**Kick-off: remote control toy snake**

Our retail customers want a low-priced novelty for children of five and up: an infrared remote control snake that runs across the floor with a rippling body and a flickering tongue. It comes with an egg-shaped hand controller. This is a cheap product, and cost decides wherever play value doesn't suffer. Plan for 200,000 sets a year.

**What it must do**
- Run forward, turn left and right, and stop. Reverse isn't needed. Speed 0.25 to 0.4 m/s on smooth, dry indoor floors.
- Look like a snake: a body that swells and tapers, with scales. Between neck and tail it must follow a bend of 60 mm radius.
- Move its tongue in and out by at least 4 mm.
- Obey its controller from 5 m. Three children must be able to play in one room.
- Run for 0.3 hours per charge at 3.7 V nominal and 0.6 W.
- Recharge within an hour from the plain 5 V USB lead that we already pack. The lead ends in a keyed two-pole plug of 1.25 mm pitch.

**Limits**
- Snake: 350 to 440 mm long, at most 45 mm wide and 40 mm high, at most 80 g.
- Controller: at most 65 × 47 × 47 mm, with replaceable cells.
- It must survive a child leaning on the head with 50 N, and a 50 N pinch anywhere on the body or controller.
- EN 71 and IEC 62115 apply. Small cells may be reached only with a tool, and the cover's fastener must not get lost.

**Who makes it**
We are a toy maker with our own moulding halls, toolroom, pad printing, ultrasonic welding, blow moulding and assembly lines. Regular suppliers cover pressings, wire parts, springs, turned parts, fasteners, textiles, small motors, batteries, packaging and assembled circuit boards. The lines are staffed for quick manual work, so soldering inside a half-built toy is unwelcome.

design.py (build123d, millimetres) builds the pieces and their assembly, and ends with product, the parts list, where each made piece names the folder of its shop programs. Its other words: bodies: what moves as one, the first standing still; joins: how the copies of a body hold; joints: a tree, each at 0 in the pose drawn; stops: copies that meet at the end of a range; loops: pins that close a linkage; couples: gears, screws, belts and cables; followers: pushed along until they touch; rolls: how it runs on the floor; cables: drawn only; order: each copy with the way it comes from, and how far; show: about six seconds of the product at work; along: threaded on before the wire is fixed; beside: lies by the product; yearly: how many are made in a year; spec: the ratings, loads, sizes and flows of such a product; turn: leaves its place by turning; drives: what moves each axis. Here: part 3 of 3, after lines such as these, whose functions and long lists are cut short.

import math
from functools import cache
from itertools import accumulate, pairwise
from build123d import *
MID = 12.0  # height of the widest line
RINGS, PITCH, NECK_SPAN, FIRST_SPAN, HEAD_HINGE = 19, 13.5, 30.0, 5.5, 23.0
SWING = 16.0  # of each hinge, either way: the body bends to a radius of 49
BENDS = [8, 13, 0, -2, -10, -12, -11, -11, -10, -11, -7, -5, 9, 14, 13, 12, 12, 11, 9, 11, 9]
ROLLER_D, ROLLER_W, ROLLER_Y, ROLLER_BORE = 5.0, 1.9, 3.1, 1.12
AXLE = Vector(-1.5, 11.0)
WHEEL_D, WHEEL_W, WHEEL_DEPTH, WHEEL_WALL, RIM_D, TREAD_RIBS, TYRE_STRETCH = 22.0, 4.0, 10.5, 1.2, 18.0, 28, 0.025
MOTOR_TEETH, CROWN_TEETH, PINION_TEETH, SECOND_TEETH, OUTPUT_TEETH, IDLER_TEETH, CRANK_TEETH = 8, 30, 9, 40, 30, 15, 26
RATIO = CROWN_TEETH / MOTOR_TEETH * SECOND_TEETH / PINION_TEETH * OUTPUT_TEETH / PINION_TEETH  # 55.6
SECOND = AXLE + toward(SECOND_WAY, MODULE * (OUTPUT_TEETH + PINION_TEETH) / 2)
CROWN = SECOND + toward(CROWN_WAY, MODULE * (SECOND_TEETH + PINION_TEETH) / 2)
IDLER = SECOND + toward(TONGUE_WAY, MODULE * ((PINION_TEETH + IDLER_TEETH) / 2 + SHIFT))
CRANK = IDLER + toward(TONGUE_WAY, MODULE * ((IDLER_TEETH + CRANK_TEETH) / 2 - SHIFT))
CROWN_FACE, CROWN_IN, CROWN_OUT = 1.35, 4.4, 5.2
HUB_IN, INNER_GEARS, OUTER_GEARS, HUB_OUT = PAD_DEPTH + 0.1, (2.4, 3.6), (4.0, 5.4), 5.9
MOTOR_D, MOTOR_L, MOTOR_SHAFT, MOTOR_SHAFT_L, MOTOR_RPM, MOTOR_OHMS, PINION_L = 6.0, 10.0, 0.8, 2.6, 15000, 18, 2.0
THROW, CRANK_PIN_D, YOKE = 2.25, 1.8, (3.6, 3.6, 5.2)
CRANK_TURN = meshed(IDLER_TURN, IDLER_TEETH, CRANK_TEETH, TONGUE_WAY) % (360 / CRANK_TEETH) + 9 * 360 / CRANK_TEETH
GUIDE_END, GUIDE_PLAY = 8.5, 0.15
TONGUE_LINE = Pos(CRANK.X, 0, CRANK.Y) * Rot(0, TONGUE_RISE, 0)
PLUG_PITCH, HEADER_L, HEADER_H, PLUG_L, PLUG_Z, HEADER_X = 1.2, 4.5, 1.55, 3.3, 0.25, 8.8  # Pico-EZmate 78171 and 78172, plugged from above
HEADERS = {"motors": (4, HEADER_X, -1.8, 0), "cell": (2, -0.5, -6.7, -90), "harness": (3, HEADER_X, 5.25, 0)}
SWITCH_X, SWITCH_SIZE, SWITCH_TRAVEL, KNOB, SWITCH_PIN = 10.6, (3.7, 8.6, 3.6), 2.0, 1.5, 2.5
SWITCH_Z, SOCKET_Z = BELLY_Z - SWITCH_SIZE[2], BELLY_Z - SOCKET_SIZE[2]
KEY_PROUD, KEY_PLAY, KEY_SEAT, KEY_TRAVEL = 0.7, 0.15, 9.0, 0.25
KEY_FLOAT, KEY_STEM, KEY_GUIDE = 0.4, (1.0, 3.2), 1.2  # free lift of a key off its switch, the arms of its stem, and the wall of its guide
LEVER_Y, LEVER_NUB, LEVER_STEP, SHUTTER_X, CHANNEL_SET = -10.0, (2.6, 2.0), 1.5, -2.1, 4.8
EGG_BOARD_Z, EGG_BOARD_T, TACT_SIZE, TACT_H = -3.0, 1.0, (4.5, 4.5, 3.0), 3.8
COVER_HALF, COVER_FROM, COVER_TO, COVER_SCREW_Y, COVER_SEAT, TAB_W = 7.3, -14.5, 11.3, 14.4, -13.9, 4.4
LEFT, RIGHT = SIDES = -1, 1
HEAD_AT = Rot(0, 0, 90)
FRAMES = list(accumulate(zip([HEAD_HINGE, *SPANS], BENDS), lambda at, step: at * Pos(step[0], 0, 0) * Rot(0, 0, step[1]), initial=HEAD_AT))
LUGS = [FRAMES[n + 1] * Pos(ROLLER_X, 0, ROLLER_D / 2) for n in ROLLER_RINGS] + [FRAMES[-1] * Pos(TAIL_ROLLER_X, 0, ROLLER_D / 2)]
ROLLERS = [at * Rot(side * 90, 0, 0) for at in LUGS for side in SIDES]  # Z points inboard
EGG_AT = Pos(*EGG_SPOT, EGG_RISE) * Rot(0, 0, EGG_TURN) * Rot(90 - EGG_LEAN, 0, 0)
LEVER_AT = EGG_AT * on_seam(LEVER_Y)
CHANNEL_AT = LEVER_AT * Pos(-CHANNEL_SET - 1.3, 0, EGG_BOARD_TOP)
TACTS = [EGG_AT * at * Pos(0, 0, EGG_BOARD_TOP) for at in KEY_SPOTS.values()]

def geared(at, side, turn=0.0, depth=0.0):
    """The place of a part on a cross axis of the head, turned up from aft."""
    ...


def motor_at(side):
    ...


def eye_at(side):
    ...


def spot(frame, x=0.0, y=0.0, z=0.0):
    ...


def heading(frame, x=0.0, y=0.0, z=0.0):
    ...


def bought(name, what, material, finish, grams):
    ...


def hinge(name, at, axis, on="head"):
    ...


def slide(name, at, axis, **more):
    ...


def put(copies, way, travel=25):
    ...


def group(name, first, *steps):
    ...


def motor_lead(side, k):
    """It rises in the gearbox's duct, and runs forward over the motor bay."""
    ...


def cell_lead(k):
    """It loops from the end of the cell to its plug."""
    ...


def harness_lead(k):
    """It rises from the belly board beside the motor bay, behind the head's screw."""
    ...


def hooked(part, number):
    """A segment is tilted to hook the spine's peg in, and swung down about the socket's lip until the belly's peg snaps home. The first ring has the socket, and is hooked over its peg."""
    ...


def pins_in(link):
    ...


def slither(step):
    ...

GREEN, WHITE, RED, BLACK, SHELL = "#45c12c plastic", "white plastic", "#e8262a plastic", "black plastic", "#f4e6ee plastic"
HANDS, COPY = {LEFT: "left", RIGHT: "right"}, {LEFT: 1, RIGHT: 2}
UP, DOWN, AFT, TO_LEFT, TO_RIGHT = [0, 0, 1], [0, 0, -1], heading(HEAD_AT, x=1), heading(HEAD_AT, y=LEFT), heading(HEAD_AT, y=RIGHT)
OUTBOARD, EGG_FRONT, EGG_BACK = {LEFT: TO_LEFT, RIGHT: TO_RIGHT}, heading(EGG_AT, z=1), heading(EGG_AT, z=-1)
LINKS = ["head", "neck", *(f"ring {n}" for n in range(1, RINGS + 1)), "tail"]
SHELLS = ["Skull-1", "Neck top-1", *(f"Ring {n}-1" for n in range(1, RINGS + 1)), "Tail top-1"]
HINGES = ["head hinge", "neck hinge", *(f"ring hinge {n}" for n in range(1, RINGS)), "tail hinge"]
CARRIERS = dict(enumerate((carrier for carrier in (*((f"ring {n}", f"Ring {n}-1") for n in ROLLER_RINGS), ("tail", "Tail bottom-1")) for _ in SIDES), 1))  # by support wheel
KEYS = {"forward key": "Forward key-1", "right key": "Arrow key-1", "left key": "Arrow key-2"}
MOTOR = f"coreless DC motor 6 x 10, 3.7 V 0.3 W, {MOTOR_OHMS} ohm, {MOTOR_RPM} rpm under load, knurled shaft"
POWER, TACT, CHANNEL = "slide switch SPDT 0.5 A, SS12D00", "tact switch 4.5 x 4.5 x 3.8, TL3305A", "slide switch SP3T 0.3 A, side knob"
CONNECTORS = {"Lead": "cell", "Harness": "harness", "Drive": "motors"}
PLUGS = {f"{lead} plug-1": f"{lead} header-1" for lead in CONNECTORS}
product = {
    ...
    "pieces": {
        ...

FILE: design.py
        **bought("Motor", MOTOR, "steel", "nickel", 0.9), **bought("Motor rotor", MOTOR, "steel", "steel", 0.4),
        **bought("Battery", "high-rate lithium-polymer cell 501215, 3.7 V 60 mAh, 2C charge, 10C discharge, with protection circuit and PTC thermistor", "aluminium", "aluminium", 1.9),
        **bought("Receiver", "infrared receiver 38 kHz, 2.5 to 5.5 V, in a 5 mm dome", "epoxy", BLACK, 0.3),
        **bought("Power switch", POWER, "steel", "nickel", 0.25), **bought("Power slider", POWER, "acetal (POM)", BLACK, 0.03),
        **bought("Charge socket", "2-pin header, 1.25 pitch, keyed, 1 A, PicoBlade 53047-0210 type", "PA6", WHITE, 0.06),
        **{name: piece for lead, use in CONNECTORS.items() for poles in [HEADERS[use][0]] for part, series in (("header", 78171), ("plug", 78172))
           for name, piece in bought(f"{lead} {part}", f"{poles}-pin connector {part}, {PLUG_PITCH} pitch, keyed, 2 A, Pico-EZmate {series} type", "PA6", BLACK, 0.015 * poles).items()},
        **bought("Key switch", TACT, "PA6", BLACK, 0.1), **bought("Key plunger", TACT, "PA6", BLACK, 0.02),
        **bought("Channel switch", CHANNEL, "steel", "nickel", 0.1), **bought("Channel slider", CHANNEL, "PA6", BLACK, 0.01),
        **bought("Lamp", "LED 3 mm, red, 2 V 20 mA", "epoxy", "#a8101c plastic", 0.12), **bought("Emitter", "infrared LED 4 mm, 940 nm, 1.3 V 100 mA", "epoxy", "clear", 0.2),
        **bought("Button cell", "LR44 alkaline button cell 1.5 V", "steel", "nickel", 1.95),
    },
    "bodies": {
        "head": ["Jaw-1", "Skull-1"],
        "neck": ["Neck top-1", "Neck bottom-1"], **{f"ring {n}": [f"Ring {n}-1", *pins_in(f"ring {n}")] for n in range(1, RINGS + 1)}, "tail": ["Tail top-1", "Tail bottom-1", *pins_in("tail")],
        **{f"{HANDS[side]} {body}": [f"{piece}-{COPY[side]}" for piece in pieces] for side in SIDES for body, pieces in (
            ("wheel", ("Wheel shaft", "Output gear", "Wheel", "Tyre")), ("second gear", ("Second gear",)), ("crown gear", ("Crown gear",)), ("rotor", ("Motor rotor", "Motor pinion")))},
        "idler": ["Idler gear-1"], "crank": ["Crank gear-1"], "tongue": ["Tongue-1"], "power": ["Power slider-1"],
        **{f"support {k}": [f"Support wheel-{k}"] for k in CARRIERS},
        **{name: [key] for name, key in KEYS.items()}, **{f"{name} switch": [f"Key plunger-{k}"] for k, name in enumerate(KEYS, 1)}, "channel": ["Channel lever-1", "Channel slider-1"],
    },
    "joins": [
        ["Eye-1", "Skull-1", "glue"], ["Eye-2", "Skull-1", "glue"], ["Neck top-1", "Neck bottom-1", "glue"], ["Tail top-1", "Tail bottom-1", "glue"],
        *([pin, "Gearbox left-1", "press"] for pin in ("Gear pin-1", "Gear pin-2", "Stub pin-1")),
        *([f"{a}-{k}", f"{b}-{k}", "press"] for k in (1, 2) for a, b in (("Motor pinion", "Motor rotor"), ("Output gear", "Wheel shaft"), ("Wheel", "Wheel shaft"))),
        *([f"Tyre-{k}", f"Wheel-{k}", "press"] for k in (1, 2)),  # a tyre is stretched over the ridge of its rim
        *([f"Stub pin-{k + 1}", carrier, "press"] for k, (_, carrier) in CARRIERS.items()),
        *([f"Motor-{COPY[side]}", f"Gearbox {HANDS[side]}-1", "glue"] for side in SIDES),  # a dab of hot melt keeps each can from turning in its cradle
        # With the spine's peg hooked in, the belly's peg snaps into its hole, and both then turn freely
        *([aft, ahead, "snap"] for ahead, aft in pairwise(["Neck bottom-1", *SHELLS[2:-1], "Tail bottom-1"])),
        *([part, "Main board-1", "solder"] for part in ("Receiver-1", *PLUGS.values())), *([*pair, "press"] for pair in PLUGS.items()),
        *([part, "Belly board-1", "solder"] for part in ("Power switch-1", "Charge socket-1")), *(["Foam tape-1", part, "glue"] for part in ("Gearbox left-1", "Gearbox right-1", "Battery-1")),  # the tape is self-adhesive
        *([part, "Egg board-1", "solder"] for part in ("Key switch-1", "Key switch-2", "Key switch-3", "Channel switch-1", "Lamp-1", "Emitter-1", "Cell contact-1", "Cell contact-2")),
        ["Channel lever-1", "Channel slider-1", "press"],
    ],
    "joints": [
        # The gears, the wheel shafts and the tongue's yoke run in grease.
        *(hinge(f"{HANDS[side]} {body}", spot(geared(at, side, 0, depth)), TO_LEFT) for side in SIDES
          for body, at, depth in (("wheel", AXLE, WHEEL_DEPTH), ("second gear", SECOND, INNER_GEARS[1]), ("crown gear", CROWN, CROWN_FACE))),
        *(hinge(f"{HANDS[side]} rotor", spot(motor_at(side)), AFT) for side in SIDES),
        hinge("idler", spot(geared(IDLER, LEFT, 0, OUTER_GEARS[1])), TO_LEFT), hinge("crank", spot(geared(CRANK, LEFT, 0, OUTER_GEARS[1])), TO_LEFT),
        slide("tongue", spot(HEAD_AT * TONGUE_LINE, 1.5 - GUIDE_END), heading(HEAD_AT * TONGUE_LINE, x=-1)),
        *({"name": name, "type": "hinge", "on": on, "moves": moves, "at": spot(at, z=MID), "axis": UP, "range": [-SWING - bend, SWING - bend]}
          for name, (on, moves), at, bend in zip(HINGES, pairwise(LINKS), FRAMES[1:], BENDS)),
        *(hinge(f"support {k}", spot(at, z=-ROLLER_Y - ROLLER_W / 2), heading(LUGS[(k - 1) // 2], y=LEFT), link) for at, (k, (link, _)) in zip(ROLLERS, CARRIERS.items())),
        slide("power", spot(HEAD_AT, SWITCH_X, 0, SWITCH_Z + 1.2), TO_RIGHT, range=[-SWITCH_TRAVEL, 0], holds_by=["Power slider-1", "Power switch-1"]),
        *(slide(name, spot(at, z=KEY_SEAT + 6), EGG_BACK, range=[-KEY_FLOAT, KEY_TRAVEL], holds_by="hand") for name, at in zip(KEYS, TACTS)),
        *(slide(f"{name} switch", spot(at, z=TACT_H), EGG_BACK, range=[0, KEY_TRAVEL]) for name, at in zip(KEYS, TACTS)),
        slide("channel", spot(CHANNEL_AT, z=0.7), heading(LEVER_AT, y=1), range=[-LEVER_STEP, LEVER_STEP], holds_by=["Channel slider-1", "Channel switch-1"]),
    ],
    "stops": [
        *({"joint": name, "at": end * SWING - bend, "between": [aft, ahead]} for name, (ahead, aft), bend in zip(HINGES, pairwise(SHELLS), BENDS) for end in (-1, 1)),
        *({"joint": "power", "at": at, "between": ["Power slider-1", "Power switch-1"]} for at in (-SWITCH_TRAVEL, 0)),
        *({"joint": f"{name} switch", "at": at, "between": [f"Key plunger-{k}", f"Key switch-{k}"]} for k, name in enumerate(KEYS, 1) for at in (0, KEY_TRAVEL)),
        *({"joint": name, "at": at, "between": [key, other]} for k, (name, key) in enumerate(KEYS.items(), 1) for at, other in ((-KEY_FLOAT, "Egg front-1"), (KEY_TRAVEL, f"Key plunger-{k}"))),
        *({"joint": "channel", "at": at, "between": ["Channel slider-1", "Channel switch-1"]} for at in (-LEVER_STEP, LEVER_STEP)),
    ],
    "couples": [
        *({"follows": f"{HANDS[side]} {follower}", "drive": f"{HANDS[side]} {driver}", "ratio": ratio, "between": [f"{piece}-{COPY[side]}" for piece in pair]}
          for side in SIDES for follower, driver, ratio, pair in (
              ("second gear", "wheel", -OUTPUT_TEETH / PINION_TEETH, ("Second gear", "Output gear")),
              ("crown gear", "second gear", -SECOND_TEETH / PINION_TEETH, ("Crown gear", "Second gear")),
              ("rotor", "crown gear", -side * CROWN_TEETH / MOTOR_TEETH, ("Motor pinion", "Crown gear")))),
        {"follows": "idler", "drive": "left second gear", "ratio": -PINION_TEETH / IDLER_TEETH, "between": ["Idler gear-1", "Second gear-1"]},
        {"follows": "crank", "drive": "idler", "ratio": -IDLER_TEETH / CRANK_TEETH, "between": ["Crank gear-1", "Idler gear-1"]},
    ],
    "followers": [{"joint": f"{name} switch", "between": [f"Key plunger-{k}", key], "toward": -1} for k, (name, key) in enumerate(KEYS.items(), 1)],  # each switch's own dome returns it
    "loops": [{"type": "slot", "between": ["tongue", "crank"], "at": spot(geared(CRANK, LEFT, CRANK_TURN), THROW), "axis": TO_LEFT, "along": heading(HEAD_AT * TONGUE_LINE, z=1)}],
    "drives": [{"joint": f"{HANDS[side]} wheel", "by": [f"Motor-{COPY[side]}", f"Motor rotor-{COPY[side]}"], "rated": 0.002, "peak": 0.008, "speed": round(6 * MOTOR_RPM / RATIO)} for side in SIDES],
    "rolls": {"along": heading(HEAD_AT, x=-1), "wheels": [[f"{HANDS[side]} wheel", f"Tyre-{COPY[side]}"] for side in SIDES]},
    # Snake: one rail, 3.7 V from the protected cell through the power switch; 0.16 A running and 0.42 A with both motors stalled, of the 0.6 A that the cell is rated for. The forward key pauses it, and the switch cuts it.
    #   Each motor: a pair of leads, through the four-pole plug that both share, to the main board's low-side MOSFET (Q1 left, Q2 right) and flyback diode. The receiver stands on the board, behind an RC filter.
    #   The cell has a two-pole plug, and a harness with a three-pole plug takes its plus to the switch on the belly board and back.
    #   Charging: 5 V, 0.13 A from the USB lead that is packed with the toy. Switched off, the cell lies on the belly board's charger, which gives 120 mA (2C) up to 4.2 V and then stops.
    # Controller: one rail, 4.5 V from three LR44 (29 mA while it sends, with the emitter in pulses of 65 mA) through two contacts soldered in its board; keys, channel switch, lamp and emitter stand on that board.
    "cables": [
        *(motor_lead(side, k) for side in SIDES for k in (0, 1)), cell_lead(0), cell_lead(1), *(harness_lead(k) for k in range(3)),
    ],
    "order": [
        *(step for side in SIDES for k in [COPY[side]] for step in (
            group(f"{HANDS[side]} motor", [f"Motor-{k}", f"Motor rotor-{k}"], put(f"Motor pinion-{k}", heading(HEAD_AT, x=-1), 6)),
            group(f"{HANDS[side]} shaft", f"Wheel shaft-{k}", put(f"Output gear-{k}", OUTBOARD[-side], 6)),
            group(f"{HANDS[side]} wheel", f"Wheel-{k}", put(f"Tyre-{k}", OUTBOARD[side], 8)))),
        # Each wheel is pressed on while its half of the gearbox is open, with an anvil on the shaft's inner end; it then keeps the shaft in.
        group("gearbox lid", "Gearbox right-1", put("@right shaft", TO_LEFT), put("@right wheel", TO_RIGHT), put("@right motor", TO_LEFT)),
        group("idler", "Stub pin-1", put("Idler gear-1", TO_LEFT, 8)),
        group("drive", "Gearbox left-1", put(["Gear pin-1", "Gear pin-2"], TO_RIGHT), put("@idler", TO_RIGHT), put("@left shaft", TO_RIGHT), put("@left wheel", TO_LEFT),
              *(put(part, TO_RIGHT) for part in ("Crank gear-1", "Second gear-1", "@left motor", "Crown gear-1", "Tongue-1", "Middle plate-1", "Crown gear-2", "Second gear-2",
                                                 "@gearbox lid", ["Gearbox screw-1", "Gearbox screw-2"]))),
        # The boards are soldered on the bench, the cell comes with its plug, and the motors' crimped leads are clicked into theirs once the gearbox is shut: nothing is soldered in the head.
        group("main board", "Main board-1", put(list(PLUGS.values()), UP, 6), put("Receiver-1", UP, 6)),
        group("belly board", "Belly board-1", put(["Power switch-1", "Power slider-1"], DOWN, 6), put("Charge socket-1", DOWN, 6)),
        group("skull", "Skull-1", *(put(f"Eye-{COPY[side]}", heading(eye_at(side), z=1), 6) for side in SIDES)),
        group("neck", "Neck bottom-1", put("Neck top-1", UP)), group("tail", "Tail bottom-1", put("Tail top-1", UP)),
        {"put": ["Jaw-1"]},
        *(put(part, UP, 35) for part in ("@belly board", "@drive", "@main board", "Foam tape-1", "Battery-1", list(PLUGS), "@neck", "@skull")),
        put([f"Head screw-{k}" for k in range(1, 5)], DOWN),
        *(hooked(part, number) for number, part in enumerate([*SHELLS[2:-1], "@tail"], 1)),
        *(step for k, at in enumerate(ROLLERS, 1) for step in (put(f"Support wheel-{k}", DOWN, 10), put(f"Stub pin-{k + 1}", heading(at, z=-1), 14))),
        group("egg board", "Egg board-1", *(put([f"Key switch-{k}", f"Key plunger-{k}"], EGG_FRONT, 6) for k in (1, 2, 3)), put(["Channel switch-1", "Channel slider-1"], EGG_FRONT, 6),
              put("Channel lever-1", heading(LEVER_AT, x=1), 6), put("Emitter-1", EGG_FRONT, 8), put("Lamp-1", EGG_FRONT, 8), put(["Cell contact-1", "Cell contact-2"], EGG_BACK, 6)),
        group("egg front", "Egg front-1", put(list(KEYS.values()), EGG_BACK)),
        group("controller", "Egg back-1", put("@egg board", EGG_FRONT), put("@egg front", EGG_FRONT),
              put(["Egg screw-1", "Egg screw-2"], EGG_BACK), *(put(f"Button cell-{k}", EGG_BACK) for k in (1, 3, 2)),
              {"put": ["Cell cover-1"], "turn": {"at": spot(EGG_AT, 0, COVER_FROM, -16), "axis": heading(EGG_AT, x=-1), "angle": 10},
               "path": [[2 * v for v in heading(EGG_AT, y=1, z=-0.8)], [20 * v for v in EGG_BACK]]},
              put("Cover screw-1", EGG_BACK)),
        put("@controller", UP, 70),
    ],
    "show": [{"move": {"forward key": KEY_TRAVEL}, "seconds": 0.3}, {"move": {"forward key": 0}, "seconds": 0.3}, *(slither(step) for step in range(1, 13))],
    "beside": ["Egg back-1", "Egg front-1"],
    "spec": {"grams": 69 + 12, "volts": 3.7, "watts": 0.6, "run_hours": 0.3},
}
